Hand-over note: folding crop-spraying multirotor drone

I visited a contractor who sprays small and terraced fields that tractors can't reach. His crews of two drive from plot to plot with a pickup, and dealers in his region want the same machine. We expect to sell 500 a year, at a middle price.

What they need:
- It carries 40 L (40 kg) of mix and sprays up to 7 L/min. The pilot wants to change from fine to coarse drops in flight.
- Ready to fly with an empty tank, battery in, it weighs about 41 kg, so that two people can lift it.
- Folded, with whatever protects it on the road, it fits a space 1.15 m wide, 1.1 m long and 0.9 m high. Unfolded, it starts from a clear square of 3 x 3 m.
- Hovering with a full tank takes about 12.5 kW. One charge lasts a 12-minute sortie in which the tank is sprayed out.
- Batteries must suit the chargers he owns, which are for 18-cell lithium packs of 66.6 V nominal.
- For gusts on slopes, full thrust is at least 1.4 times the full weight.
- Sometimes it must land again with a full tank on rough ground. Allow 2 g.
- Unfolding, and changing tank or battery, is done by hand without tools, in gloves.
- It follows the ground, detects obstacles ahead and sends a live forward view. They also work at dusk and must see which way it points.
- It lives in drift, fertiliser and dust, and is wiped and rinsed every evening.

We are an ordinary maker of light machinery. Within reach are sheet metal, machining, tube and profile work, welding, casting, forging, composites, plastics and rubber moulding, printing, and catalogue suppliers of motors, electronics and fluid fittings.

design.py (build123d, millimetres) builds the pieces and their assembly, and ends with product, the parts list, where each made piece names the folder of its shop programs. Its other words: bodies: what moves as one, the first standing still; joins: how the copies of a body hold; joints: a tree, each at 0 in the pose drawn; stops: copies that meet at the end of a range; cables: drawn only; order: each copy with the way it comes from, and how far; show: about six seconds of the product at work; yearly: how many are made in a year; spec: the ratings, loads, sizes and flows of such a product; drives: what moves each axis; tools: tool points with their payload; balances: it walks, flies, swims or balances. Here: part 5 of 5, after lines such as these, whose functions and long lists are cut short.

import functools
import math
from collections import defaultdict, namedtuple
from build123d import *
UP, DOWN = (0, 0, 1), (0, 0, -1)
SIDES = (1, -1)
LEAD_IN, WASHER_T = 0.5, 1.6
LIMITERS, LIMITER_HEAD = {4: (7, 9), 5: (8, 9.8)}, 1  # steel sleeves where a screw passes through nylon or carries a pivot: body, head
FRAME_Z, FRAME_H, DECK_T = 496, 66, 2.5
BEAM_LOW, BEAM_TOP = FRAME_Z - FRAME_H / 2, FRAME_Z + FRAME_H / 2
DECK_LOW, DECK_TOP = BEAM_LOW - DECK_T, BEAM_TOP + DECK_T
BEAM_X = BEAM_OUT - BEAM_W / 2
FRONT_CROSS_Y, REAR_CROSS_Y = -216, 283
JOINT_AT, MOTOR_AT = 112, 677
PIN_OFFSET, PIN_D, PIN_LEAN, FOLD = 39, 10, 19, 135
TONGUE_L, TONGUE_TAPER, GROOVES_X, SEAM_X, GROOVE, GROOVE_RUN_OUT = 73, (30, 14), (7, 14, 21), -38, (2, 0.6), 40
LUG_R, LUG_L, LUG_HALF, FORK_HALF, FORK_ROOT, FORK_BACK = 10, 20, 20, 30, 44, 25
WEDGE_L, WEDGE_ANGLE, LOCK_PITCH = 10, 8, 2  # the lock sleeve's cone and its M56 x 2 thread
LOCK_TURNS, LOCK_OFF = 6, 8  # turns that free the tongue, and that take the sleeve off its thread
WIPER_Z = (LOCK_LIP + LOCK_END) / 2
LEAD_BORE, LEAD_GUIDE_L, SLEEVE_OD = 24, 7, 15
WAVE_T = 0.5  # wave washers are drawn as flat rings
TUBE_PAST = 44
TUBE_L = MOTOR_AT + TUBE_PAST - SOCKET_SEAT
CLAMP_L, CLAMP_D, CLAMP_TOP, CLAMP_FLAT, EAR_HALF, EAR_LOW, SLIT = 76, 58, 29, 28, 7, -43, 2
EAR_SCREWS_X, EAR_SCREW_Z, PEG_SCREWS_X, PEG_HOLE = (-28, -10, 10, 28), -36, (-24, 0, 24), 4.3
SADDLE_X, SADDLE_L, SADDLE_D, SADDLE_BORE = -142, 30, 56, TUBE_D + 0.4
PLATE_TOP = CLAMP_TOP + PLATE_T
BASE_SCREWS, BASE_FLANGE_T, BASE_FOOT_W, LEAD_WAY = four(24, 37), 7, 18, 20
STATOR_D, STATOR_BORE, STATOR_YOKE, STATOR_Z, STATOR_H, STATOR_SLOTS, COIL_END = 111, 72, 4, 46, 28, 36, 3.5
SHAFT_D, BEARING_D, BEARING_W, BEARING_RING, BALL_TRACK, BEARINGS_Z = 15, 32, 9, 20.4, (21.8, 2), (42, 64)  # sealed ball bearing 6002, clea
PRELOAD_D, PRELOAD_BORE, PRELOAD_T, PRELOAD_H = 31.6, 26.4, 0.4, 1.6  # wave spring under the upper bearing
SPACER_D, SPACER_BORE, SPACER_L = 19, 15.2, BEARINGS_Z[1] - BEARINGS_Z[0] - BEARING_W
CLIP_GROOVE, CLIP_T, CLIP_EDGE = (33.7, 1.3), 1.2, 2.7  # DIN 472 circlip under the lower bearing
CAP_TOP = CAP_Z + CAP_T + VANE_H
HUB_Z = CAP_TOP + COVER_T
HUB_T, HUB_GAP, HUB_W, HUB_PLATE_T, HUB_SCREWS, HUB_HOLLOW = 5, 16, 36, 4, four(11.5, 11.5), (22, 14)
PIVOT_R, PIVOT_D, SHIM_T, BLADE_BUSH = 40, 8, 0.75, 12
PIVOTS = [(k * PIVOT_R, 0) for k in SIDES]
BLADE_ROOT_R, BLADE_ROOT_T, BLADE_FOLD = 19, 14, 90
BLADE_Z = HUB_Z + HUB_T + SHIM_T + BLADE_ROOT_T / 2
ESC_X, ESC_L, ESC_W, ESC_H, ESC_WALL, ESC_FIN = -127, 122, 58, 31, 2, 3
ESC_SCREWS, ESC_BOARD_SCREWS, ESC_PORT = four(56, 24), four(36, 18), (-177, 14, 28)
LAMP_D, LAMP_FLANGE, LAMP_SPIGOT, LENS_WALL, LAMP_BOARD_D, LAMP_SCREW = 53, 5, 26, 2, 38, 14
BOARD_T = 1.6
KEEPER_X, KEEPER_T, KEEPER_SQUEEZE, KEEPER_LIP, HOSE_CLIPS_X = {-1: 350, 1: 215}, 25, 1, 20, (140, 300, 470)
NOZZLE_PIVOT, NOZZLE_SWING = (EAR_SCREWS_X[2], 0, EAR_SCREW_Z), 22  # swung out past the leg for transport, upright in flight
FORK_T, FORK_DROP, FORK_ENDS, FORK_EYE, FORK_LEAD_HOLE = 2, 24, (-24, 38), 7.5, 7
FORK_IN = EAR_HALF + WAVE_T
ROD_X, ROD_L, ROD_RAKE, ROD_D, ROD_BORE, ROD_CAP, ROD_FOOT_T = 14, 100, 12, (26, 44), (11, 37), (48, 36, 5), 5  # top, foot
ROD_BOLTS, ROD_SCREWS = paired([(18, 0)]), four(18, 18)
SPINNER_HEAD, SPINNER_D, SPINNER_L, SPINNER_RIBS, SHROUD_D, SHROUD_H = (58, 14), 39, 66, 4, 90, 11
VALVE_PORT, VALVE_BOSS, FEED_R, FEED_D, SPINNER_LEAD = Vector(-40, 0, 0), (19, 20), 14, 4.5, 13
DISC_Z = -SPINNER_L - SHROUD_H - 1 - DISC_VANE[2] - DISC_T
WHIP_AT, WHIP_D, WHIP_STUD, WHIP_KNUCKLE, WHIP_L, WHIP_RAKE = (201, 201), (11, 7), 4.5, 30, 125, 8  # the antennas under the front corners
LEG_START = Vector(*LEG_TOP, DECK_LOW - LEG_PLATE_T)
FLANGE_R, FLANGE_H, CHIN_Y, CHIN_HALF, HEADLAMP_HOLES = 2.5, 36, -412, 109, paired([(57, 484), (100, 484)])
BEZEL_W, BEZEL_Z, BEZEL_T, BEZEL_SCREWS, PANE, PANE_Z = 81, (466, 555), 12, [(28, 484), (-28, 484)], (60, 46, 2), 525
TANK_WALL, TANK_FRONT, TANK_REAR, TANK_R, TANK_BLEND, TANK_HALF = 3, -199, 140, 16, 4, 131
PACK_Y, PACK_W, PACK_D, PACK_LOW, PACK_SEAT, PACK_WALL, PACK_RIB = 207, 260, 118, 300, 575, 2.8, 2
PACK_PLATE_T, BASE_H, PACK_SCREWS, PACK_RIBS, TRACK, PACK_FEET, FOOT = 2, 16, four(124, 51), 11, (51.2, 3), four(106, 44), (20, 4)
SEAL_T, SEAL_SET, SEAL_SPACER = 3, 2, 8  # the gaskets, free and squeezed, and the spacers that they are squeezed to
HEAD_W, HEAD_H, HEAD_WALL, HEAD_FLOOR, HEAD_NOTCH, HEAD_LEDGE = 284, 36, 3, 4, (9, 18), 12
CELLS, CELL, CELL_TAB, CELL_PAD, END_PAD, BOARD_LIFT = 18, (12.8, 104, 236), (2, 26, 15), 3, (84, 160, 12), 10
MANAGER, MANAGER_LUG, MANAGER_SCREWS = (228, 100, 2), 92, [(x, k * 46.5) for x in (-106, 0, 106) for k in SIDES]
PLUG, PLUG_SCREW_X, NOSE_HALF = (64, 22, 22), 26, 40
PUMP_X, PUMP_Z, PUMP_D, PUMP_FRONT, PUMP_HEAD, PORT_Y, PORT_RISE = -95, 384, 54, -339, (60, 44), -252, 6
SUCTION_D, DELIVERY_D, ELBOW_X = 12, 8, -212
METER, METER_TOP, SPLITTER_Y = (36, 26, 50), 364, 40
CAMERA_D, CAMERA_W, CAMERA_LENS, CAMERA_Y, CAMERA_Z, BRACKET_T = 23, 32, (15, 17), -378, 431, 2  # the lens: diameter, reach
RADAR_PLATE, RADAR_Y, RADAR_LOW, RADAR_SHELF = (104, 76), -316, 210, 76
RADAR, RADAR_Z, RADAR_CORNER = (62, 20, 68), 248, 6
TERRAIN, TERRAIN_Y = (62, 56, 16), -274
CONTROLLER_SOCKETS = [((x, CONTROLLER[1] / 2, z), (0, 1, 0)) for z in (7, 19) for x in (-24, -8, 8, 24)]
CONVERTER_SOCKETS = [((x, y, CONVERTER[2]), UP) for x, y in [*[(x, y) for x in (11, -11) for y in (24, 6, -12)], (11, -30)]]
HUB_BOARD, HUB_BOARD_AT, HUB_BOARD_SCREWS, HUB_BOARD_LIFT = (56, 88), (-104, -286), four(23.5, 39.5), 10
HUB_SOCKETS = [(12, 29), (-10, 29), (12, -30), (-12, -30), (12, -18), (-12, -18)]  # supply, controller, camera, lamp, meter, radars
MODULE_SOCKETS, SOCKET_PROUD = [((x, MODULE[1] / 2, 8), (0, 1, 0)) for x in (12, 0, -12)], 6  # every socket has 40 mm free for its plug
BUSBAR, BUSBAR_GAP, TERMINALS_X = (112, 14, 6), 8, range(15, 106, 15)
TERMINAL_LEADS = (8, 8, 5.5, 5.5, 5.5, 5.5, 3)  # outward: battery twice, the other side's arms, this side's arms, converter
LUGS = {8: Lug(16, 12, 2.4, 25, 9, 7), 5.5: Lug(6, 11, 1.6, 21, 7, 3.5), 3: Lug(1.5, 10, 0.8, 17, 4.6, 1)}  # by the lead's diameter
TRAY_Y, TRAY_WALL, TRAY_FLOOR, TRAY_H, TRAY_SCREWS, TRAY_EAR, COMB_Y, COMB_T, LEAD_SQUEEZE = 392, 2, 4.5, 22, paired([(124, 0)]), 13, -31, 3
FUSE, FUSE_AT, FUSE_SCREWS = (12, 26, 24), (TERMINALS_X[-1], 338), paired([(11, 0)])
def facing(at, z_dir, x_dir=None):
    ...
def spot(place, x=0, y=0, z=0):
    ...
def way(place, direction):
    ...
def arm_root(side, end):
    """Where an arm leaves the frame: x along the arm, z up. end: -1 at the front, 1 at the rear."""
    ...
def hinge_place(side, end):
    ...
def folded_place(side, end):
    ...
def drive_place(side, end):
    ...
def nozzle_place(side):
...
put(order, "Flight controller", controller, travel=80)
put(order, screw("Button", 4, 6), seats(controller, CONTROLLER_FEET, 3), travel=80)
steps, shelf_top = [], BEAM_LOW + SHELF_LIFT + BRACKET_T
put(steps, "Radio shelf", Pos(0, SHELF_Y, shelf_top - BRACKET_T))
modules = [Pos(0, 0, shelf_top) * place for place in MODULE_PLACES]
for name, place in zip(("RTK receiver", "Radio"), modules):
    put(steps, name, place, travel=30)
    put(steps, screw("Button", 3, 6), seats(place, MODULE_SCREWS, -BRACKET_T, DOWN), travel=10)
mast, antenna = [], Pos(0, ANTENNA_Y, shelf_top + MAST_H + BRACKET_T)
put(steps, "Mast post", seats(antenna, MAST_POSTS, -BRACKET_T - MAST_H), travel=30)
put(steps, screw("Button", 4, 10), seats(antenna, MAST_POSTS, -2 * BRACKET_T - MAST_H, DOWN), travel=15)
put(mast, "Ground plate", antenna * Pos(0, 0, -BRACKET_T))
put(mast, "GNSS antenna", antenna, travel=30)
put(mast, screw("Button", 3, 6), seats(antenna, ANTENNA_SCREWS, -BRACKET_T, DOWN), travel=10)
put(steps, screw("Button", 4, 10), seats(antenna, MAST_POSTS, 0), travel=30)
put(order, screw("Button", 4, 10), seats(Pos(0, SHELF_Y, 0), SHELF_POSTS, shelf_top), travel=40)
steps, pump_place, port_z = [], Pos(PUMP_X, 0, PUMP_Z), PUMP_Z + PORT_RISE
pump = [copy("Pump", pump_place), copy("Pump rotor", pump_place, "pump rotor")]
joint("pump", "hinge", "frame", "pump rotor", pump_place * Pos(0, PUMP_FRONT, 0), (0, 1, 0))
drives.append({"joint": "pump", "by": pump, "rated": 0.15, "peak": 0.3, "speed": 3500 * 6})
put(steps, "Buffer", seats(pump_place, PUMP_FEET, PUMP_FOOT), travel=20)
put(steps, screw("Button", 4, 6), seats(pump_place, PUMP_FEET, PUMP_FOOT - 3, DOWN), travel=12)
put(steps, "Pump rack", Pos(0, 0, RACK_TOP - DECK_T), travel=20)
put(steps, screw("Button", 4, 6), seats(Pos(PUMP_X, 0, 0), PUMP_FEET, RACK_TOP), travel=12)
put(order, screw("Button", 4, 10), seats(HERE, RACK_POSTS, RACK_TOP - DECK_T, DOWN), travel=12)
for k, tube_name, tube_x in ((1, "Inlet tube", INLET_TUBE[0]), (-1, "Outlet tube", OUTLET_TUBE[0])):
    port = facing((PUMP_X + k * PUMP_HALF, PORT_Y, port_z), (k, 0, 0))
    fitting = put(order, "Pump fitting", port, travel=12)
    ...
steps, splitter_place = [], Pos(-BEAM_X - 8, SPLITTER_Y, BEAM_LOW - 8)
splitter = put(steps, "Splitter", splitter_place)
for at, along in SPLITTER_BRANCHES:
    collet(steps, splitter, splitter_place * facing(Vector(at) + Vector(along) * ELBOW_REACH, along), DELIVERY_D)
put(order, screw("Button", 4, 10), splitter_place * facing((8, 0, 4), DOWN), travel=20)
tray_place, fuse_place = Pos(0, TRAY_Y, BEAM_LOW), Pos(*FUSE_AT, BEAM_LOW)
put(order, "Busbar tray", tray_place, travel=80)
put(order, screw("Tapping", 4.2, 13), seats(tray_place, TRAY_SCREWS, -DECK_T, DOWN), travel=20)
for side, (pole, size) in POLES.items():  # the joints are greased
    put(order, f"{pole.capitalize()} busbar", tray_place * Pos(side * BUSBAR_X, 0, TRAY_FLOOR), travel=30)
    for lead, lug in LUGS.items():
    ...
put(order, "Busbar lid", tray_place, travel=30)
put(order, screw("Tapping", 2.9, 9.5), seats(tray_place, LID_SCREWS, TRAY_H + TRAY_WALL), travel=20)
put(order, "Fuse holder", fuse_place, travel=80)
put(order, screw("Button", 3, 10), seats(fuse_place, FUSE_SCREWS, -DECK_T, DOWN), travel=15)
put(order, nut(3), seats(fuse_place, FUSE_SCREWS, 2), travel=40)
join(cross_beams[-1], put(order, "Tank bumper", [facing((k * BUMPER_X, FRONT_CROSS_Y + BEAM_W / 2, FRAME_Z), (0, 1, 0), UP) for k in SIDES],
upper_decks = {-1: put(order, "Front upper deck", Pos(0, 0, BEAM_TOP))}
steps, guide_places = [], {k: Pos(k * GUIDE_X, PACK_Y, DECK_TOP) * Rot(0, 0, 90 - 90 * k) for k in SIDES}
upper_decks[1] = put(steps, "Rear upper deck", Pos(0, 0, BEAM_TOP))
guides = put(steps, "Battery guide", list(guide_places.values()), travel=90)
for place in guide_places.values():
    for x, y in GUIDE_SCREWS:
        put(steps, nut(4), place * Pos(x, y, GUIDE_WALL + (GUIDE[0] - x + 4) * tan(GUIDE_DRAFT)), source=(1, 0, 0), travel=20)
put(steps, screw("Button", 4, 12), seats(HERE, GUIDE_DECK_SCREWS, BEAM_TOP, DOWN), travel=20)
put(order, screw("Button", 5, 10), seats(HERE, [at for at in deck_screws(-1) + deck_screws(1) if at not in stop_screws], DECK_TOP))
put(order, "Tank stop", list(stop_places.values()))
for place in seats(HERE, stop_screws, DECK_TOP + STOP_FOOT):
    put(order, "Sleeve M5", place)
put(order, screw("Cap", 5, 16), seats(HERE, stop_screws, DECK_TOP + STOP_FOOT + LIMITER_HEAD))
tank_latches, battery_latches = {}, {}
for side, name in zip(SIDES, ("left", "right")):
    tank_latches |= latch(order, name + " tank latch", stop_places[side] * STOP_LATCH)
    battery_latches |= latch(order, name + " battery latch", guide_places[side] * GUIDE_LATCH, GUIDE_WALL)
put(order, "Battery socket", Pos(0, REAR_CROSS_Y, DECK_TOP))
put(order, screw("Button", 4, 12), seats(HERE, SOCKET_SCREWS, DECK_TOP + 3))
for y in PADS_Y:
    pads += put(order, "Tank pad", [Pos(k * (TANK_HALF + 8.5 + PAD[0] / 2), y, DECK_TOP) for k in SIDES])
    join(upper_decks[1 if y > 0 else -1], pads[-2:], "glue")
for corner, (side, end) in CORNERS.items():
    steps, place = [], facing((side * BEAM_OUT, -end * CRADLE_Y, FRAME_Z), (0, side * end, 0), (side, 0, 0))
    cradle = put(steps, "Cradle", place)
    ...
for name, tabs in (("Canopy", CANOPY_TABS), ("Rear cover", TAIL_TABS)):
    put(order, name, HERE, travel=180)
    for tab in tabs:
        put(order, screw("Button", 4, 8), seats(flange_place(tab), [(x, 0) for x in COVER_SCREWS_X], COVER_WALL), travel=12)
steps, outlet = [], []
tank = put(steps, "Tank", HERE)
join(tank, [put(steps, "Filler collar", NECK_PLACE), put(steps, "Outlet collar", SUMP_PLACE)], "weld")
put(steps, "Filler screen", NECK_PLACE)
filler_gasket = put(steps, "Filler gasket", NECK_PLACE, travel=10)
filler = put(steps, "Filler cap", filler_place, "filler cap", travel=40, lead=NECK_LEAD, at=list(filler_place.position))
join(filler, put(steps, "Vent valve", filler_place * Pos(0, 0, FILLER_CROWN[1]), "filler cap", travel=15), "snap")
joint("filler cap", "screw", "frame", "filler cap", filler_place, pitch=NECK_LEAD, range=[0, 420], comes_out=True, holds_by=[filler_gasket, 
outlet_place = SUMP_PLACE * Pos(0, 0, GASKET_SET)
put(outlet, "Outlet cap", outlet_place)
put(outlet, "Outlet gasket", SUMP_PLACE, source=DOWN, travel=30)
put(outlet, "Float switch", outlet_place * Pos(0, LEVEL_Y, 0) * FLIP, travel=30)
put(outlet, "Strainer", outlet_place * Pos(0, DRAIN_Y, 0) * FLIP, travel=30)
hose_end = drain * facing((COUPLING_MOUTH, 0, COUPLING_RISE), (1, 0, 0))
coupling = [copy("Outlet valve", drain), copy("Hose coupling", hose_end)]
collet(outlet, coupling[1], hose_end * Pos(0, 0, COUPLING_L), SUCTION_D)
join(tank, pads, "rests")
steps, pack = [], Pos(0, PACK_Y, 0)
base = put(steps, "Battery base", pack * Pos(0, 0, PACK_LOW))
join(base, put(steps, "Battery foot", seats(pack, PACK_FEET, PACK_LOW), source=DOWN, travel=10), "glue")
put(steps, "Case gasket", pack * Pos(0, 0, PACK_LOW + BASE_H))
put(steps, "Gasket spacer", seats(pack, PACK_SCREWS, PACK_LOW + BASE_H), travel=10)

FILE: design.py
pad = put(steps, "Cell pad", pack * Pos(0, 0, BASE_FLOOR))
cells = [put(steps, "Cell", pack * Pos(x, 0, CELLS_LOW), travel=260) for x in CELLS_X]
join(pad, [base, *cells], "glue")
join(put(steps, "Cell frame", pack * Pos(0, 0, CELLS_LOW + CELL[2])), cells, "glue")
board_z = CELLS_LOW + CELL[2] + BOARD_LIFT
join(put(steps, "Management board", pack * Pos(0, 0, board_z)), cells, "weld")
put(steps, screw("Tapping", 2.9, 9.5), seats(pack, MANAGER_SCREWS, board_z + MANAGER[2]))
cells_z = CELLS_LOW + CELL[2] / 2
for k, last in zip(SIDES, (cells[-1], cells[0])):  # the case squeezes these pads by a fifth
    join(last, put(steps, "End pad", pack * facing((k * CELLS * CELL[0] / 2, 0, cells_z), (k, 0, 0), (0, 1, 0)), travel=20), "glue")
    join(put(steps, "Cell pad", pack * facing((0, k * CELL[1] / 2, cells_z), (0, k, 0), (1, 0, 0)), travel=20), cells, "glue")
put(steps, "Battery case", pack, travel=280)
put(steps, screw("Button", 5, 30), seats(pack, PACK_SCREWS, PACK_LOW, DOWN), travel=35)
for hole in MARGIN_HOLES:
    put(steps, screw("Button", 3, 6), pack * facing(hole.at, -Vector(hole.along)), travel=10)
put(steps, "Case gasket", pack * Pos(0, 0, PACK_SEAT - SEAL_T))
put(steps, "Gasket spacer", seats(pack, PACK_SCREWS, CASE_TOP), travel=10)
lid, head_place = [], pack * Pos(0, 0, HEAD_Z)
head = put(lid, "Battery head", head_place)
put(lid, "Battery handle", head_place * Pos(0, 0, HEAD_H))  # handle and button are set with sealant
put(lid, screw("Button", 6, 12), seats(head_place, HANDLE_SCREWS, HEAD_H - HEAD_WALL, DOWN), travel=50)
put(lid, "Power button", head_place * Pos(BUTTON_X, 0, HEAD_H), travel=30)
put(lid, "Button nut", head_place * Pos(BUTTON_X, 0, HEAD_H - HEAD_WALL) * FLIP, travel=25)
put(lid, "Breather", head_place * Pos(-BUTTON_X, 0, HEAD_H), travel=15)
put(lid, "Breather nut", head_place * Pos(-BUTTON_X, 0, HEAD_H - HEAD_WALL) * FLIP, travel=25)
head_floor = put(lid, "Head floor", pack * Pos(0, 0, PACK_SEAT), source=DOWN, travel=20)
join(head_floor, [head, put(lid, "Battery plug", pack * Pos(0, PLUG_Y, PACK_SEAT - PLUG[2]), source=DOWN, travel=20)], "glue")
put(lid, screw("Cap", 4, 16), seats(head_place, PLUG_SCREWS, HEAD_FLOOR))
put_group(steps, "battery head", lid, UP, 60)
put(steps, screw("Cap", 5, 20), seats(head_place, PACK_SCREWS, HEAD_FLOOR))
put_group(order, "battery", steps, UP, 400, aside=battery_latches)
join(head_floor, guides, "rests")

# Arms
for corner, (side, end) in CORNERS.items():
    hand = -side * end  # 1 where the arm folds toward its own +y
    arm, rotor = corner + " arm", corner + " rotor"
    hinge, folded, drive = hinge_place(side, end), folded_place(side, end), drive_place(side, end)
    along = drive * Pos(-MOTOR_AT, 0, 0)
    uncovered = {} if end > 0 else {corner.replace("front", "rear") + " fold": -FOLD}  # the rear arms unfold first: their blades lie under the front locks
    unlocked = {**uncovered, corner + " lock": 360 * LOCK_TURNS}
    unfolded = {**unlocked, corner + " fold": -FOLD}
    steps = []
    socket = put(steps, "Hinge socket", folded, arm)
    for turn in (HERE, FLIP):
        join(socket, put(steps, "Hinge bush", folded * Pos(0, PIN_OFFSET, 0) * turn * Pos(0, 0, LUG_HALF), arm, travel=30), "press")
    join(socket, put(steps, "Lead guide", folded * facing((LEAD_IN, 0, 0), (-1, 0, 0)), arm, travel=25), "glue")
    tube = put(steps, "Arm tube", along, arm, (1, 0, 0), 90)
    join(socket, tube, "glue")
    for peg in TUBE_PEGS:
        put(steps, screw("Button", 5, 6), folded * facing(peg.at, -Vector(peg.along)), arm, travel=12)
    lock, lock_place = [], folded * Rot(hand * WING_TURN, 0, 0) * facing((TONGUE_L, 0, 0), (1, 0, 0), (0, 1, 0))
    sleeve = put(lock, "Lock sleeve", lock_place, corner + " sleeve")
    wiper = put(lock, "Sleeve wiper", lock_place * Pos(0, 0, WIPER_Z), corner + " sleeve", travel=10)
    join(sleeve, wiper, "snap")
    put_group(steps, corner + " lock", lock, way(lock_place, UP), TUBE_L)
    joint(corner + " lock", "screw", arm, corner + " sleeve", lock_place, pitch=LOCK_PITCH, range=[0, 360 * LOCK_OFF], comes_out=True, holds_by=[wiper, tube])
    stops.append({"joint": corner + " lock", "at": 0, "between": [sleeve, socket]})
    if end > 0:
        for x in HOSE_CLIPS_X:
            join(tube, put(steps, "Hose clip", along * Pos(x, 0, 0), arm, (1, 0, 0), 720 - x), "clamp")
    join(tube, put(steps, "Saddle", drive * Pos(SADDLE_X, 0, 0), arm, (1, 0, 0), 230), "glue")
    join(tube, put(steps, "Drive grommet", along * Pos(TUBE_PORT[0], 0, 0), arm, travel=15), "snap")
    if end > 0:
        join(tube, put(steps, "Nozzle grommet", along * Pos(NOZZLE_PORT[0], 0, 0) * FLIP, arm, travel=15), "snap")
    join(tube, put(steps, "Motor clamp", drive, arm, (1, 0, 0), 100), "clamp")
    lamp, tip = [], drive * facing((TUBE_PAST, 0, 0), (1, 0, 0), (0, 1, 0))
    holder = put(lamp, "Lamp holder", tip, arm)
    lamp_board(lamp, tip * Pos(0, 0, LAMP_SEAT), screw("Button", 3, 6), arm)
    join(holder, put(lamp, "Lamp lens", tip * Pos(0, 0, LAMP_FLANGE), arm, travel=20), "glue")
    put_group(steps, corner + " lamp", lamp, way(tip, UP), 40)
    for k in SIDES:
        for xs, length in (((SADDLE_X, *PEG_SCREWS_X[:-1]), 8), (PEG_SCREWS_X[-1:], 10)):  # pegs through the tube's wall; the outer ones also hold the lamp
            put(steps, screw("Button", 4, length), [drive * facing((x, k * PEG_Y, 0), (0, k, 0)) for x in xs], arm, travel=14)
    if end > 0:
        nozzle, hung, swung = [], corner + " nozzle", nozzle_place(side)
        rod_seat, motor_seat = swung * Pos(ROD_X, 0, -FORK_DROP), spinner_place(side)
        put(nozzle, "Nozzle rod", rod_seat * Rot(0, 0, 90 - 90 * side), hung)
        fork = put(nozzle, "Nozzle fork", swung, hung, travel=20)
        put(nozzle, screw("Button", 3, 12), seats(rod_seat, ROD_BOLTS, FORK_T), hung, travel=40)
        put(nozzle, nut(3), seats(rod_seat, ROD_BOLTS, -ROD_CAP[2], DOWN), hung, travel=6)
        spinner = [copy("Atomiser motor", motor_seat, hung), copy("Atomiser rotor", motor_seat, corner + " disc")]
        step(nozzle, spinner, way(swung, DOWN), 20)
        put(nozzle, screw("Cap", 3, 10), seats(motor_seat, ROD_SCREWS, ROD_FOOT_T), hung, travel=12)
        put(nozzle, "Atomiser disc", motor_seat * Pos(0, 0, DISC_Z), corner + " disc", DOWN, 25)
        put(nozzle, nut(4), motor_seat * Pos(0, 0, DISC_Z) * FLIP, corner + " disc", travel=10)
        valve = motor_seat * Pos(VALVE_PORT)
        collet(nozzle, put(nozzle, "Check valve", valve, hung, travel=12), valve * Pos(0, 0, VALVE_L), DELIVERY_D, hung)
        put_group(steps, hung, nozzle, way(drive, DOWN), 30)
        for k in SIDES:  # two wave washers hold the nozzle where it is set, with about 0.8 N m
            washer = put(steps, "Fork wave washer", drive * Pos(NOZZLE_PIVOT) * facing((0, k * EAR_HALF, 0), (0, k, 0), (1, 0, 0)), arm, (-1, 0, 0), 56)
            sleeves = put(steps, "Sleeve M4", [drive * facing((x, k * (FORK_IN + FORK_T), EAR_SCREW_Z), (0, k, 0)) for x in EAR_SCREWS_X[1:]], arm, travel=10)
        joint(hung, "hinge", arm, hung, swung, (0, 1, 0), range=[0, NOZZLE_SWING], holds_by=[washer, fork], after=unfolded)
        stops += [{"joint": hung, "at": at, "between": [fork, other]} for at, other in ((0, sleeves[2]), (NOZZLE_SWING, sleeves[0]))]
        joint(corner + " atomiser", "hinge", hung, corner + " disc", motor_seat)
        # Bringing 4 L/min to the rim at 10,000 rpm takes 0.15 N m
        drives.append({"joint": corner + " atomiser", "by": spinner, "rated": 0.18, "peak": 0.25, "speed": 10000 * 6})
    for xs, half, length in ((EAR_SCREWS_X[:1], EAR_HALF, 20), (EAR_SCREWS_X[1:], *((FORK_IN + FORK_T + LIMITER_HEAD, 30) if end > 0 else (EAR_HALF, 20)))):
        put(steps, screw("Cap", 4, length), [drive * facing((x, -half, EAR_SCREW_Z), (0, -1, 0)) for x in xs], arm, travel=40)
        put(steps, nut(4), [drive * facing((x, half, EAR_SCREW_Z), (0, 1, 0)) for x in xs], arm, travel=25)
    put(steps, "Drive plate", drive * Pos(0, 0, CLAMP_TOP), arm)
    put(steps, screw("Countersunk", 5, 12), seats(drive, PLATE_SCREWS, PLATE_TOP), arm, travel=20)
    esc = drive * Pos(ESC_X, 0, PLATE_TOP)
    put(steps, "Speed controller", esc, arm)
    put(steps, screw("Cap", 3, 8), seats(esc, ESC_BOARD_SCREWS, ESC_BOARD[2]), arm, travel=30)
    put(steps, "Controller cover", esc, arm)
    put(steps, screw("Cap", 3, 35), seats(esc, ESC_SCREWS, ESC_H), arm, travel=40)

    motor, bell = [], []
    spin = drive * Rot(0, 0, 90 + hand * ROTOR_TURN[end])
    base = put(motor, "Motor base", drive, arm)
    inner_rings = []
    for z, source in zip(BEARINGS_Z, (DOWN, UP)):
        if source == UP:
            put(motor, "Bearing spacer", drive * Pos(0, 0, z - SPACER_L), rotor, travel=30)
            put(motor, "Preload spring", drive * Pos(0, 0, z - PRELOAD_H), arm, travel=30)
        rings = [copy("Bearing outer ring", drive * Pos(0, 0, z), arm), copy("Bearing inner ring", drive * Pos(0, 0, z), rotor)]
        step(motor, rings, way(drive, source), 30)
        if source == DOWN:
            join(base, rings[0], "press")
            join(base, put(motor, "Bearing circlip", drive * Pos(0, 0, z - CLIP_T), arm, DOWN, 20), "snap")
        inner_rings.append(rings[1])
    stator = put(motor, "Stator", drive, arm, travel=30)
    join(base, stator, "glue")
    cap = put(bell, "Rotor cap", spin, rotor)
    magnets = put(bell, "Magnet ring", spin, rotor, DOWN, 20)
    join(cap, magnets, "glue")
    join(put(bell, "Motor shaft", spin, rotor), [cap, *inner_rings], "press")
    put_group(motor, corner + " bell", bell, way(drive, UP), 50)
    shaft_end = spin * Pos(0, 0, BEARINGS_Z[0]) * FLIP
    put(motor, "Shaft washer", shaft_end, rotor, travel=20)
    put(motor, screw("Button", 6, 12), shaft_end * Pos(0, 0, WASHER_T), rotor, travel=25)
    put_group(steps, corner + " motor", motor, way(drive, UP), 50)
    put(steps, screw("Cap", 5, 12), seats(drive, BASE_SCREWS, CLAMP_TOP, DOWN), arm, travel=15)
    joint(corner + " rotor", "hinge", arm, rotor, drive * Pos(0, 0, CAP_TOP), (0, 0, -hand),
          after={**unfolded, corner + " blade 1": BLADE_FOLD, corner + " blade 2": BLADE_FOLD})
    # Hover takes 6 N m with the tank empty and 10.4 N m at 2,480 rpm with it full. 17 N m gives 35 kg of thrust at 3,100 rpm.
    drives.append({"joint": corner + " rotor", "by": [stator, magnets], "rated": 11, "peak": 17, "speed": 3100 * 6})

    put(steps, "Motor cover", spin * Pos(0, 0, CAP_TOP), rotor, travel=20)
    propeller = []
    hub = put(propeller, "Propeller hub", spin * Pos(0, 0, HUB_Z), rotor)
    for number, (x, _) in enumerate(PIVOTS, 1):
        name, pivot, inner = f"{corner} blade {number}", spin * Pos(x, 0, BLADE_Z) * Rot(0, 0, BLADE_FOLD), []
        put(propeller, "Blade shim", pivot * Pos(0, 0, -BLADE_ROOT_T / 2 - SHIM_T), rotor, travel=20)
        sense = "cw" if hand > 0 else "ccw"
        tang, bush, first_shot, wing = (put(inner, piece, pivot, name) for piece in ("Blade tang", "Blade bush", "Blade spar " + sense, "Blade " + sense))
        join(tang, bush, "press")
        join(first_shot, [tang, bush], "overmould")
        join(wing, [first_shot, tang, bush], "overmould")
        put_group(propeller, name, inner, way(pivot, (0, -math.copysign(1, x), 0)), 80)
        washer = put(propeller, "Blade wave washer", pivot * Pos(0, 0, BLADE_ROOT_T / 2), rotor, travel=20)
        put(propeller, "Blade shim", pivot * Pos(0, 0, BLADE_ROOT_T / 2 + WAVE_T), rotor, travel=20)
        joint(name, "hinge", rotor, name, pivot, (0, 0, -math.copysign(1, x)), range=[0, 2 * BLADE_FOLD], holds_by=[washer, wing], after=unfolded)
        stops += [{"joint": name, "at": at, "between": [wing, hub]} for at in (0, 2 * BLADE_FOLD)]
    hub_top = HUB_Z + HUB_T + HUB_GAP
    put(propeller, "Hub plate", spin * Pos(0, 0, hub_top), rotor, travel=20)
    put(propeller, "Blade bolt", seats(spin, PIVOTS, hub_top + HUB_PLATE_T, DOWN), rotor, travel=50)
    put(propeller, "Bolt washer", seats(spin, PIVOTS, hub_top + HUB_PLATE_T), rotor, travel=15)
    put(propeller, nut(6), seats(spin, PIVOTS, hub_top + HUB_PLATE_T + WASHER_T), rotor, travel=15)
    put_group(steps, corner + " propeller", propeller, way(drive, UP), 30)
    put(steps, screw("Cap", 5, 35), seats(spin, HUB_SCREWS, hub_top + HUB_PLATE_T), rotor, travel=50)
    put_group(order, arm, steps, way(folded, (0, -1, 0)), 120)

    pin = hinge * Pos(0, PIN_OFFSET, 0) * (HERE if hand > 0 else FLIP) * Pos(0, 0, -FORK_HALF)
    put(order, "Hinge pin", pin, travel=80)
    put(order, "Pin washer", pin * FLIP, travel=15)
    put(order, nut(8), pin * FLIP * Pos(0, 0, WASHER_T), travel=15)
    # The jaw liner holds the arm when it is folded; unfolded, the lock sleeve holds it on the root's tongue. Only one pair is named
    joint(corner + " fold", "hinge", "frame", arm, hinge * Pos(0, PIN_OFFSET, 0), range=[-FOLD, 0], holds_by=[liners[corner], tube], after=unlocked)
    stops += [{"joint": corner + " fold", "at": -FOLD, "between": [socket, roots[corner]]}, {"joint": corner + " fold", "at": 0, "between": [tube, liners[corner]]}]
    keeper = along * facing((KEEPER_X[end], 0, 0), (hand, 0, 0), (0, hand, 0))
    put(order, "Blade keeper", keeper, corner + " keeper", (-1, 0, 0), 220)
    # The keeper is pulled off and left on the ground
    joint(corner + " keeper", "slide", arm, corner + " keeper", keeper, (-1, 0, 0), range=[0, 220], loose=True)

# Supply rails
#   66.6 V (75.6 V full), 190 A in hover with a full tank, 420 A peak: 30 Ah 15C cells, 450 A management board with main fuse and button, two 16 mm2 leads a pole,
#     450 A plug and socket, two 16 mm2 leads a pole, 84 mm2 busbars. Every lead is crimped to a lug, screwed to its bar over a cone washer, and clamped by the lid.
#     The board reports current, charge, cell voltages and temperatures on CAN, through the connector's signal pins and the converter to the flight controller.
#       In flight it warns, and doesn't cut.
#     Each rotor, 45 A in hover and 100 A peak: a 10 AWG silicone pair from the busbars to its speed controller, and three phase leads (75 A, 120 A peak).
#       Its throttle and telemetry have a lead of their own from the flight controller, so that no fault in one arm reaches another.
#     Converter, 10 A: a 16 AWG pair from the busbars, with a 15 A fuse beside the plus bar.
#   48 V, 10 A, from three fused outlets of the converter: the pump and the two atomisers, each with its own driver, on a lead that also carries its speed signal.
#   12 V, 1 A, from an outlet of the converter that feeds nothing else: the flight controller, on a lead with CAN. It feeds the radio, and the RTK receiver with 5 V.
#     Each of these has a whip antenna under a front corner.
#   12 V, 0.8 A, from the converter's other outlet to the hub board, which has a fuse each for camera, status lamp, flow meter with float switch, radars and its own
#     5 V regulator. The second CAN line runs from the flight controller through the hub board and the obstacle radar, and ends in the terrain radar.
#     Each arm lamp takes 12 V from its speed controller.
#   There are no brakes, encoders or stop button: a disarm command stops the drives, and the battery's button opens its transistors.
# The covers only keep off splashes: all that is under them is sealed, potted, coated or greased. The plugs of the signal leads are not drawn
RED, DARK, HOSE = "red rubber", "black rubber", "#e6eaea plastic"


def on(body, place, *points):
    return [(body, spot(place, *p)) for p in points]


def fixed(*points):
    return on("frame", HERE, *points)


def cable(d, finish, *points):
    """A smooth run through the points; it crosses a joint without a kink on either side."""
    through = []
    for k, (body, p) in enumerate(points):
        before, after = (points[i][1] if 0 <= i < len(points) and points[i][0] == body else p for i in (k - 1, k + 1))
        heading = sum(((b - a).normalized() / (b - a).length for a, b in ((before, p), (p, after)) if (b - a).length), Vector())
        through.append([body, [round(v, 2) for v in p], [round(v, 3) for v in heading.normalized()]])
    cables.append({"d": d, "finish": finish, "through": through})


def channel(side, end, level):
    """From the nose or the tail past the cross beam."""
    return fixed((side * 147, end * 250, FRAME_Z + level), (side * 147, end * 228, FRAME_Z + level))


def beam_run(side, end, level):
    """From the channel at this end through the side beam."""
    z = FRAME_Z + level
    return [*channel(side, end, level), *fixed((side * 160, end * 200, z), (side * BEAM_X, end * 168, z), (side * BEAM_X, end * 130, z), (side * BEAM_X, -end * 130, z),
                                               (side * BEAM_X, -end * 168, z))]


def hairpin(side, end, level):
    """From the channel round the corner block's back."""
    return [*channel(side, end, level), *fixed((side * 151, end * 208, FRAME_Z + level), (side * 168, end * 198, FRAME_Z + level))]


def hinge_run(corner, y=0, z=0):
    """Through the two lead guides. The sleeve is tied behind the first, and slides in the second."""
    side, end = CORNERS[corner]
    return [*on("frame", hinge_place(side, end), (-50, y, z), (-6, y, z)), *on(corner + " arm", folded_place(side, end), (6, y, z), (70, y, z))]


def arm_run(corner, level, y, z, last):
    """Through the corner block and the hinge, and out along the tube in waves, which take up the 60 mm that unfolding gives back."""
    side, end = CORNERS[corner]
    z *= -side * end
    waves = [(x, y + swing, z) for x, swing in ((140, 13), (215, -13), (290, 13), (last - 50, 0), (last, 0))]
    return [*on("frame", arm_root(side, end), (4, 0, level)), *hinge_run(corner, y, z), *on(corner + " arm", folded_place(side, end), *waves)]


def plugged(place, socket, *reaches):
    """Straight out of a unit's socket, as far as its plug is long."""
    at, along = socket
    return on("frame", place, *[Vector(at) + Vector(along) * (SOCKET_PROUD + reach) for reach in reaches or (0, 24)])


def converter_lead(number, x, z):
    """Up from one of the converter's sockets, over, and down toward the cross beam."""
    start = plugged(converter, CONVERTER_SOCKETS[number])
    top = start[-1][1]
    return [*start, *fixed((top.X + (x - top.X) * 0.3, top.Y + 13, top.Z + 16 + 3 * (number % 3)), (x, -247, z))]


def terminal(pole, number):
    """Out of a lug's barrel and through the comb."""
    lug = LUGS[TERMINAL_LEADS[number]]
    return fixed(*[(pole * TERMINALS_X[number], TRAY_Y + y, BEAM_LOW + BUSBAR_TOP + lug.barrel / 2) for y in (-lug.reach, COMB_Y, COMB_Y - COMB_T)])


def tail_lane(x, side, level):
    """From x along the back of the cross beam, and round its end to the channel."""
    along = [x + side * 12, side * 118] if side * x < 90 else []
    return fixed(*[(at, 304, FRAME_Z + level) for at in (x, *along, side * 131)], (side * 143, 298, FRAME_Z + level), (side * 148, 276, FRAME_Z + level))


def tail_run(pole, number, side, level):
    """From a terminal up to its level."""
    start = terminal(pole, number)
    x, _, low = start[0][1]
    rise = FRAME_Z + level - low
    return [*start, *fixed((x + side, 335, low + 0.37 * rise), (x + side * 13, 312, low + 0.9 * rise)), *tail_lane(x + side * 32, side, level)]


for k, finish in zip(SIDES, (RED, DARK)):
    for number, x in enumerate((8, 18)):
        start, z = terminal(k, number), DECK_TOP + 12
        far, _, low = start[0][1]
        cable(8, finish, *start, *fixed((far, 334, low + 9), (far - k * 2 * (1 + number), 325, (low + z) / 2), (k * (x + 2), 316, z - 9), (k * x, 298, z),
                                        (k * x, REAR_CROSS_Y + PLUG[1] / 2, z)))
    for x, dx, dy in ((6, -7, -4), (14.5, 7, 4)):
        lug = Vector(MANAGER_LUG + dx, 0, board_z + MANAGER[2] + 5)
        run = [lug, lug + Vector(-6, 6, 18), (68 + dx, 29 + dy, HEAD_Z + 8), (46 + dx / 2, 37 + dy, HEAD_Z + 14), (x + 12, 49 + dy, HEAD_Z + 24), (x + 2, 69, HEAD_Z + 16),
               (x, PLUG_Y, PACK_SEAT)]
        cable(8, finish, *on("frame", pack, *[(k * x, y, z) for x, y, z in run]))
    for corner, (side, end) in CORNERS.items():
        drive, level, upper = drive_place(side, end), k * (12 if end > 0 else 20), k != end
        number = 5 - upper if side == k else 2 + upper  # the upper lead of two takes the outside of the bend
        cable(5.5, finish, *tail_run(k, number, side, level), *(hairpin if end > 0 else beam_run)(side, 1, level),
              *arm_run(corner, k * 12, 0, k * 3, MOTOR_AT - 260),
              *on(corner + " arm", drive, (-205, k * 6, 2), (-181, k * 5.2, 15), (-177, k * 5.2, 32), (-168, k * 6, PLATE_TOP + 12), (ESC_X - 32, k * 6, PLATE_TOP + 13)))
    start = terminal(k, 6)
    if k > 0:
        fuse_ends = on("frame", fuse_place, *[(0, y * FUSE[1] / 2, start[0][1].Z - BEAM_LOW) for y in SIDES])
        cable(3, finish, *start, fuse_ends[0])
        start = [fuse_ends[1], *fixed((108, 316, 480), (120, 310, 495)), *tail_lane(132, 1, 7)[2:]]
    else:
        start += [*fixed((-103, 335, 485), (-92, 315, 493)), *tail_lane(-70, 1, -7)]
    cable(3, finish, *start, *beam_run(1, 1, k * 7), *fixed((160, -200, FRAME_Z + k * 7)), *channel(1, -1, k * 7)[1:],
          *fixed((146, -252, FRAME_Z + k * 6 + 2), (144, -276, 514 + k * 2), (134, -281 + k * 1.5, 534), (119, -273 + k * 1.5, 534)),
          *plugged(converter * Pos(0, k * 1.5), CONVERTER_SOCKETS[0], 22, 0))
cable(3, DARK, *on("frame", pack, (BUTTON_X, 0, HEAD_Z + HEAD_H - 20), (BUTTON_X, -18, PACK_SEAT), (BUTTON_X - 6, -44, board_z + MANAGER[2])))
cable(3, DARK, *on("frame", pack, (0, 0, board_z + MANAGER[2]), (0, 14, PACK_SEAT), (0, 36, HEAD_Z + 9), (0, 62, HEAD_Z + 16), (0, 74, HEAD_Z + 9), (0, PLUG_Y, PACK_SEAT)))
cable(3, DARK, *fixed((0, REAR_CROSS_Y + PLUG[1] / 2, DECK_TOP + 12), (0, 305, 538), (3, 308, 527), (16, 306, 523)), *tail_lane(30, 1, 26), *channel(1, 1, 26),
      *fixed((152, 203, 518), (166, 180, 510)), *beam_run(1, 1, 13.5)[4:], *fixed((160, -200, 509.5)), *channel(1, -1, 13.5)[1:],
      *fixed((151, -252, 510), (153, -280, 513), (146, -308, 528), (127, -322, 535)), *plugged(converter, CONVERTER_SOCKETS[6], 24, 0))


def socket_of(number):
    """Above one of the hub board's sockets."""
    x, y = HUB_SOCKETS[number]
    return [(HUB_BOARD_AT[0] + x, HUB_BOARD_AT[1] + y, BEAM_LOW + HUB_BOARD_LIFT + BOARD_T + z) for z in (0, 24)]


for corner, (side, end) in CORNERS.items():
    arm, drive, hand = corner + " arm", drive_place(side, end), -side * end
    cable(SLEEVE_OD, DARK, *hinge_run(corner))
    start = plugged(controller, CONTROLLER_SOCKETS[(0 if side < 0 else 3) + (4 if end > 0 else 0)], 0, 20)
    z = start[0][1].Z
    across = fixed((side * 42, -236, z), (side * 100, -236, z), (side * 130, -238, FRAME_Z + 2 * end))
    onward = hairpin(side, -1, 4)[1:] if end < 0 else beam_run(side, -1, 0)[1:]
    cable(4, DARK, *start, *across, *onward, *arm_run(corner, 4, 4.2, 0, MOTOR_AT - 260),
          *on(arm, drive, (-200, 0, 8), (-180, 0, 22), (-175, 0, 35), (ESC_X - 38, 0, PLATE_TOP + ESC_BOARD[2] + 3)))
    cable(3, DARK, *on(arm, drive, (ESC_X - 40, 9, PLATE_TOP + ESC_BOARD[2]), (-173, 3, 32), (-170, 0, 18), (-150, 0, 8), (0, 0, 0), (TUBE_PAST + LAMP_SEAT, 0, 0)))
    for y in (-6, 0, 6):
        cable(4.5, DARK, *on(arm, drive, (ESC_X + ESC_BOARD[0] / 2, y, PLATE_TOP + 3), (-70, y, PLATE_TOP + 3.5), (-58, y, PLATE_TOP + 4), (-47, y, STATOR_Z - COIL_END)))
    if end > 0:
        hung, swung, head_face = corner + " nozzle", nozzle_place(side), spinner_place(side)
        if side > 0:
            feed = [*plugged(converter, CONVERTER_SOCKETS[1]), *fixed((126, -286, 536), (141, -274, 519), (146, -252, 497))]
        else:
            feed = [*plugged(converter, CONVERTER_SOCKETS[3]), *fixed((85, -263, 536), (68, -246, 537), (44, -237, 522), (10, -234, 510), (-90, -235, 509), (-130, -237, 502))]
        cable(4, DARK, *feed, *beam_run(side, -1, -4)[1:], *arm_run(corner, -4, -4.2, 0, MOTOR_AT - 130),
              *on(arm, drive, (-80, 0, -6), (-70, 0, -24), (-62, 0, -46), (-44, 0, -54)),
              *on(hung, swung, (-22, 0, 10 - FORK_DROP), (ROD_X - 9, 0, 9 - FORK_DROP), (ROD_X, 0, -FORK_DROP), (ROD_X, 0, -FORK_DROP - 14)), *on(hung, head_face, (SPINNER_LEAD - 2, 0, 20), (SPINNER_LEAD, 0, 0)))
        branch_x = splitter_place.position.X + SPLITTER_BRANCHES[1 if side < 0 else 2][0][0]
        under = fixed((branch_x, SPLITTER_Y + ELBOW_SEAT + 2, BEAM_LOW - 8), (branch_x, SPLITTER_Y + 45, BEAM_LOW - 8),
                      *([(-204, 150, 450), (-228, 275, 424)] if side < 0 else [(-192, 200, 436), (-130, 285, 446), (110, 288, 446), (186, 272, 434)]))
        clips = [[(x - 6, 0, -HOSE_DROP), (x + 6, 0, -HOSE_DROP)] for x in HOSE_CLIPS_X]
        # The hose hangs in a loop round the hinge pin's axis, clear of the lock's wings, so that folding neither pulls nor kinks it
        cable(DELIVERY_D, HOSE, *under, *on("frame", arm_root(side, end), (94, -hand * 8, -74)),
              *on(arm, drive * Pos(-MOTOR_AT, 0, 0), (24, 0, -72), (72, -hand * 16, -64), *clips[0], (KEEPER_X[1], hand * 24, -42), *clips[1], (395, -hand * 30, -48), *clips[2]),
              *on(arm, drive, (-110, -hand * 12, -58), (-70, -hand * 12, -70)),
              *on(hung, head_face * Pos(VALVE_PORT), (-6, 0, VALVE_L + 26), (0, 0, VALVE_L + 6), (0, 0, VALVE_L - 12)))

cable(DELIVERY_D, HOSE, *fixed((ELBOW_X, PORT_Y + ELBOW_SEAT + 2, port_z), (ELBOW_X, PORT_Y + 40, port_z), (-197, -150, 432), (-196.5, -60, 453),
                               (-196.5, SPLITTER_Y - 40, BEAM_LOW - 8), (-196.5, SPLITTER_Y - ELBOW_SEAT - 2, BEAM_LOW - 8)))
cable(SUCTION_D, HOSE, *on("frame", hose_end, (0, 0, FITTING_SEAT + 2), (0, 0, 45)),
      *fixed((0, -110, 180), (0, -205, 212), (0, -246, 258), (0, PORT_Y, 290), (0, PORT_Y, METER_TOP + METER_INLET + 14)))
cable(4, RED, *converter_lead(2, 104, 512), *fixed((88, -240, 484), (60, -241, 475), (24, -238, 480)), *plugged(controller, CONTROLLER_SOCKETS[2], 20, 0))
cable(4, RED, *converter_lead(5, 80, 524), *fixed((62, -237, 517), (20, -237, 516), (-70, -239, 515), (-88, -251, 511)), *fixed(*socket_of(0)[::-1]))
cable(4, DARK, *fixed(*socket_of(1), (-102, -250, 516), (-76, -242, 506), (-48, -242, 478), (-22, -238, 478)), *plugged(controller, CONTROLLER_SOCKETS[1], 20, 0))
for k, place, number in zip(SIDES, modules, (6, 5)):
    cable(3, DARK, *plugged(controller, CONTROLLER_SOCKETS[number]), *fixed((k * 22, -240, 506), (k * 42, -254, 515), (k * 47, -284, 524), (k * 62, -300, 540),
                                                                            (k * 88, -304, 548), (k * 100, -317, 539)), *plugged(place, MODULE_SOCKETS[1 + k], 24, 0))
    whip_x, whip_y = k * WHIP_AT[0], -WHIP_AT[1]
    cable(3, DARK, *plugged(place, MODULE_SOCKETS[1 - k]), *fixed((k * 112, -349, 526), (k * 144, -326, 496), (k * 156, -284, 481), (*NOSE_PORTS[4 - (k > 0)], 462),
                                                                  (k * 164, -260, 446), (k * 186, -226, 444), (whip_x, whip_y - WHIP_D[0] / 2, LEG_START.Z - 8)))
cable(3, DARK, *plugged(modules[0], MODULE_SOCKETS[1]), *fixed((101, -338, 544), (90, -335, 557), (58, -318, 564), (16, -288, 570)),
      *on("frame", antenna, (0, 0, -16), (0, 0, 0)))
cable(3, DARK, *fixed(*socket_of(2), (-88, -334, 512), (-78, -372, 500), (-64, -391, 478), (*NOSE_PORTS[2], 456), (-46, -388, 447), (-18, -381, 448), (-9, CAMERA_Y, CAMERA_Z + CAMERA_D / 2)))
cable(3, DARK, *fixed(*socket_of(3), (-104, -332, 514), (-50, -392, 514), (-10, -398, PANE_Z - 3), (0, -408, PANE_Z), (0, CHIN_Y - BEZEL_FLOOR, PANE_Z)))
cable(4, DARK, *converter_lead(4, 96, 506), *fixed((80, -239, 478), (52, -243, 470), (26, -249, 474), (*NOSE_PORTS[0], 461), (8, -260, 440), (-20, -290, 418), (-50, -305, 402),
                                                   (PUMP_X + PUMP_D / 2 - 1, -308, PUMP_Z + 6)))
down = [(-68, -284, 506), (-44, -260, 478), (-24, -253, 474), (*NOSE_PORTS[1], 460), (-16, -256, 438), (-34, -272, 412)]
cable(3, DARK, *fixed(*socket_of(4), (-84, -298, 511), *down, (-52, -268, 368), (-40, -258, 342), (-METER[0] / 2, PORT_Y, 332)))
cable(4, DARK, *fixed(*socket_of(5), (-100, -297, 516), *down[:4], (-6, -262, 438), (-14, -280, 400), (-10, -296, 320), (-18, -318, 298), (-20, -328, RADAR_Z + RADAR[2] / 2)))
cable(3, DARK, *fixed((-24, -324, RADAR_Z + RADAR[2] / 2), (-24, -312, 296), (-24, -272, 280), (-22, -264, RADAR_LOW + BRACKET_T + TERRAIN[2])))
cable(3, DARK, *on("frame", outlet_place, (0, LEVEL_Y, OUTLET_BOSS + 8), (5, LEVEL_Y, OUTLET_BOSS + 21), (22, 10, OUTLET_BOSS + 22)),
      *fixed((20, -110, 184), (18, -212, 220), (16, -234, 280), (12, -242, METER_TOP - METER[2])))

if __name__ == "__main__":
    solids = {name: maker() for name, maker in shapes.items()}

    def copies(name):
        return [place * solids[name] for place in places[name]]

    assembly = Compound(children=[
        *copies("Side beam"),  # Side beam
        *copies("Cross beam"),  # Cross beam
        *copies("Motor clamp"),  # Motor clamp
        *copies("Saddle"),  # Saddle
        *copies("Corner block"),  # Corner block
        *copies("Root stub"),  # Root stub
        *copies("Hinge root"),  # Hinge root
        *copies("Drive plate"),  # Drive plate
        *copies("Motor base"),  # Motor base
        *copies("Rotor cap"),  # Rotor cap
        *copies("Motor cover"),  # Motor cover
        *copies("Propeller hub"),  # Propeller hub
        *copies("Hub plate"),  # Hub plate
        *copies("Controller cover"),  # Controller cover
        *copies("Lamp holder"),  # Lamp holder
        *copies("Leg hoop"),  # Leg hoop
        *copies("Leg socket"),  # Leg socket
        *copies("Leg plate"),  # Leg plate
        *copies("Crossbar"),  # Crossbar
        *copies("Front lower deck"),  # Front lower deck
        *copies("Rear lower deck"),  # Rear lower deck
        *copies("Front upper deck"),  # Front upper deck
        *copies("Rear upper deck"),  # Rear upper deck
        *copies("Pump rack"),  # Pump rack
        *copies("Radio shelf"),  # Radio shelf
        *copies("Ground plate"),  # Ground plate
        *copies("Radar bracket"),  # Radar bracket
        *copies("Nozzle fork"),  # Nozzle fork
        *copies("Nozzle rod"),  # Nozzle rod
        *copies("Atomiser disc"),  # Atomiser disc
        *copies("Window bezel"),  # Window bezel
        *copies("Cell frame"),  # Cell frame
        *copies("Busbar tray"),  # Busbar tray
        *copies("Busbar lid"),  # Busbar lid
        *copies("Camera bracket"),  # Camera bracket
        *copies("Radar hanger"),  # Radar hanger
        *copies("Tank stop"),  # Tank stop
        *copies("Cradle"),  # Cradle
        *copies("Tee clamp"),  # Tee clamp
        *copies("Battery guide"),  # Battery guide
        *copies("Lead guide"),  # Lead guide
        *copies("Filler gasket"),  # Filler gasket
        *copies("Outlet gasket"),  # Outlet gasket
        *copies("Case gasket"),  # Case gasket
        *copies("Jaw liner"),  # Jaw liner
        *copies("Tank pad"),  # Tank pad
        *copies("Blade keeper"),  # Blade keeper
        *copies("Cell pad"),  # Cell pad
        *copies("End pad"),  # End pad
        *copies("Tank bumper"),  # Tank bumper
        *copies("Blade spar ccw"),  # Blade spar ccw
        *copies("Blade spar cw"),  # Blade spar cw
        *copies("Blade ccw"),  # Blade ccw
        *copies("Blade cw"),  # Blade cw
        *copies("Canopy"),  # Canopy
        *copies("Rear cover"),  # Rear cover
        *copies("Lamp board"),  # Lamp board
        *copies("Hub board"),  # Hub board
        *copies("Hinge socket"),  # Hinge socket
        *copies("Lock sleeve"),  # Lock sleeve
        *copies("Blade tang"),  # Blade tang
        *copies("Motor shaft"),  # Motor shaft
        *copies("Bearing spacer"),  # Bearing spacer
        *copies("Lamp lens"),  # Lamp lens
        *copies("Window"),  # Window
        *copies("Plus busbar"),  # Plus busbar
        *copies("Minus busbar"),  # Minus busbar
        *copies("Battery case"),  # Battery case
        *copies("Battery base"),  # Battery base
        *copies("Head floor"),  # Head floor
        *copies("Battery head"),  # Battery head
        *copies("Tank"),  # Tank
        *copies("Filler collar"),  # Filler collar
        *copies("Outlet collar"),  # Outlet collar
        *copies("Filler cap"),  # Filler cap
        *copies("Outlet cap"),  # Outlet cap
        *copies("Arm tube"),  # Arm tube
        *copies("Stator"),  # Stator
        *copies("Magnet ring"),  # Magnet ring
        *copies("Bearing inner ring"),  # Bearing inner ring
        *copies("Bearing outer ring"),  # Bearing outer ring
        *copies("Preload spring"),  # Preload spring
        *copies("Bearing circlip"),  # Bearing circlip
        *copies("Shaft washer"),  # Shaft washer
        *copies("Speed controller"),  # Speed controller
        *copies("Hinge bush"),  # Hinge bush
        *copies("Blade bush"),  # Blade bush
        *copies("Blade shim"),  # Blade shim
        *copies("Blade wave washer"),  # Blade wave washer
        *copies("Fork wave washer"),  # Fork wave washer
        *copies("Sleeve wiper"),  # Sleeve wiper
        *copies("Hinge pin"),  # Hinge pin
        *copies("Blade bolt"),  # Blade bolt
        *copies("Dowel"),  # Dowel
        *copies("Bolt washer"),  # Bolt washer
        *copies("Pin washer"),  # Pin washer
        *copies("Latch body"),  # Latch body
        *copies("Latch pin"),  # Latch pin
        *copies("Latch nut"),  # Latch nut
        *copies("Sleeve M4"),  # Sleeve M4
        *copies("Sleeve M5"),  # Sleeve M5
        *copies("Clinch nut M3"),  # Clinch nut M3
        *copies("Clinch nut M4"),  # Clinch nut M4
        *copies("Deck grommet"),  # Deck grommet
        *copies("Drive grommet"),  # Drive grommet
        *copies("Nozzle grommet"),  # Nozzle grommet
        *copies("Rack post"),  # Rack post
        *copies("Shelf post"),  # Shelf post
        *copies("Mast post"),  # Mast post
        *copies("Board post"),  # Board post
        *copies("Buffer"),  # Buffer
        *copies("Atomiser motor"),  # Atomiser motor
        *copies("Atomiser rotor"),  # Atomiser rotor
        *copies("Pump"),  # Pump
        *copies("Pump rotor"),  # Pump rotor
        *copies("Flow meter"),  # Flow meter
        *copies("Pump fitting"),  # Pump fitting
        *copies("Stud elbow"),  # Stud elbow
        *copies("Outlet valve"),  # Outlet valve
        *copies("Hose coupling"),  # Hose coupling
        *copies("Reducing elbow"),  # Reducing elbow
        *copies("Splitter"),  # Splitter
        *copies("Check valve"),  # Check valve
        *copies("Collet 12"),  # Collet 12
        *copies("Collet 8"),  # Collet 8
        *copies("Inlet tube"),  # Inlet tube
        *copies("Outlet tube"),  # Outlet tube
        *copies("Filler screen"),  # Filler screen
        *copies("Vent valve"),  # Vent valve
        *copies("Strainer"),  # Strainer
        *copies("Float switch"),  # Float switch
        *copies("Corner sleeve"),  # Corner sleeve
        *copies("Skid ring"),  # Skid ring
        *copies("Hose clip"),  # Hose clip
        *copies("Cell"),  # Cell
        *copies("Management board"),  # Management board
        *copies("Battery plug"),  # Battery plug
        *copies("Battery socket"),  # Battery socket
        *copies("Battery handle"),  # Battery handle
        *copies("Power button"),  # Power button
        *copies("Button nut"),  # Button nut
        *copies("Breather"),  # Breather
        *copies("Breather nut"),  # Breather nut
        *copies("Gasket spacer"),  # Gasket spacer
        *copies("Battery foot"),  # Battery foot
        *copies("Cone washer M5"),  # Cone washer M5
        *copies("Lug 16 M5"),  # Lug 16 M5
        *copies("Lug 6 M5"),  # Lug 6 M5
        *copies("Lug 1.5 M5"),  # Lug 1.5 M5
        *copies("Cone washer M6"),  # Cone washer M6
        *copies("Lug 16 M6"),  # Lug 16 M6
        *copies("Lug 6 M6"),  # Lug 6 M6
        *copies("Lug 1.5 M6"),  # Lug 1.5 M6
        *copies("Fuse holder"),  # Fuse holder
        *copies("Flight controller"),  # Flight controller
        *copies("Converter"),  # Converter
        *copies("RTK receiver"),  # RTK receiver
        *copies("Radio"),  # Radio
        *copies("Terrain radar"),  # Terrain radar
        *copies("GNSS antenna"),  # GNSS antenna
        *copies("Whip antenna"),  # Whip antenna
        *copies("Obstacle radar"),  # Obstacle radar
        *copies("Camera"),  # Camera
        *copies("Button screw M5x10"),  # Button screw M5x10
        *copies("Button screw M5x16"),  # Button screw M5x16
        *copies("Button screw M5x8"),  # Button screw M5x8
        *copies("Cap screw M4x16"),  # Cap screw M4x16
        *copies("Lock nut M4"),  # Lock nut M4
        *copies("Button screw M5x40"),  # Button screw M5x40
        *copies("Lock nut M5"),  # Lock nut M5
        *copies("Button screw M4x30"),  # Button screw M4x30
        *copies("Button screw M3x6"),  # Button screw M3x6
        *copies("Button screw M3x8"),  # Button screw M3x8
        *copies("Tapping screw 2.9x9.5"),  # Tapping screw 2.9x9.5
        *copies("Tapping screw 3.5x9.5"),  # Tapping screw 3.5x9.5
        *copies("Button screw M4x10"),  # Button screw M4x10
        *copies("Button screw M4x6"),  # Button screw M4x6
        *copies("Tapping screw 4.2x13"),  # Tapping screw 4.2x13
        *copies("Cap screw M5x10"),  # Cap screw M5x10
        *copies("Cap screw M6x10"),  # Cap screw M6x10
        *copies("Button screw M3x10"),  # Button screw M3x10
        *copies("Lock nut M3"),  # Lock nut M3
        *copies("Button screw M4x12"),  # Button screw M4x12
        *copies("Cap screw M5x16"),  # Cap screw M5x16
        *copies("Button screw M4x8"),  # Button screw M4x8
        *copies("Button screw M5x30"),  # Button screw M5x30
        *copies("Button screw M6x12"),  # Button screw M6x12
        *copies("Cap screw M5x20"),  # Cap screw M5x20
        *copies("Button screw M5x6"),  # Button screw M5x6
        *copies("Cap screw M4x20"),  # Cap screw M4x20
        *copies("Countersunk screw M5x12"),  # Countersunk screw M5x12
        *copies("Cap screw M3x8"),  # Cap screw M3x8
        *copies("Cap screw M3x35"),  # Cap screw M3x35
        *copies("Cap screw M5x12"),  # Cap screw M5x12
        *copies("Lock nut M6"),  # Lock nut M6
        *copies("Cap screw M5x35"),  # Cap screw M5x35
        *copies("Lock nut M8"),  # Lock nut M8
        *copies("Button screw M3x12"),  # Button screw M3x12
        *copies("Cap screw M3x10"),  # Cap screw M3x10
        *copies("Cap screw M4x30"),  # Cap screw M4x30
    ])


flows = [{"of": "water", "bar": 5, "in": [0, PORT_Y, METER_TOP + METER_INLET + 6], "out": [ELBOW_X, PORT_Y + ELBOW_REACH - 6, port_z], "bore": 4},
         {"of": "water", "bar": 1, "in": list(spot(spinner_place(1) * Pos(VALVE_PORT), z=VALVE_L - 8)),
          "out": list(spot(spinner_place(1), -FEED_R, 0, 2 - SPINNER_L)), "bore": 4}]


def everywhere(part, value, end=""):
    return {f"{corner} {part}": value for corner in CORNERS if corner.startswith(end)}


def unfolding(end):
    return [{"move": everywhere("lock", 360 * LOCK_TURNS, end), "seconds": 0.5},
            {"move": everywhere("fold", -FOLD, end), "seconds": 0.9}]


product = {
    "name": "Folding 40 L crop-spraying quadcopter",
    "yearly": 500,
    "pieces": pieces,
    "bodies": bodies,
    "joins": joins,
    "joints": sorted(joints, key=lambda j: not j["name"].endswith("fold")),
    "stops": stops,
    "drives": drives,
    "cables": cables,
    "order": order,
    "balances": True,
    "tools": [{"on": tank, "at": [0, (TANK_FRONT + TANK_REAR) / 2, BEAM_LOW], "payload_kg": 40}],
    "show": [{"move": everywhere("keeper", 220), "seconds": 0.4}, *unfolding("rear"), *unfolding("front"),
             {"move": {**everywhere("lock", 0), **everywhere("blade 1", BLADE_FOLD), **everywhere("blade 2", BLADE_FOLD)}, "seconds": 0.7},
             {"move": everywhere("nozzle", NOZZLE_SWING, "rear"), "seconds": 0.4},
             {"move": {**everywhere("rotor", 1440), "rear left atomiser": 2160, "rear right atomiser": 2160, "pump": 1440}, "seconds": 2.5, "steady": True}],
    "spec": {"grams": 41300,
             "volts": 66.6, "watts": 12500, "run_hours": 0.2, "flows": flows},
}
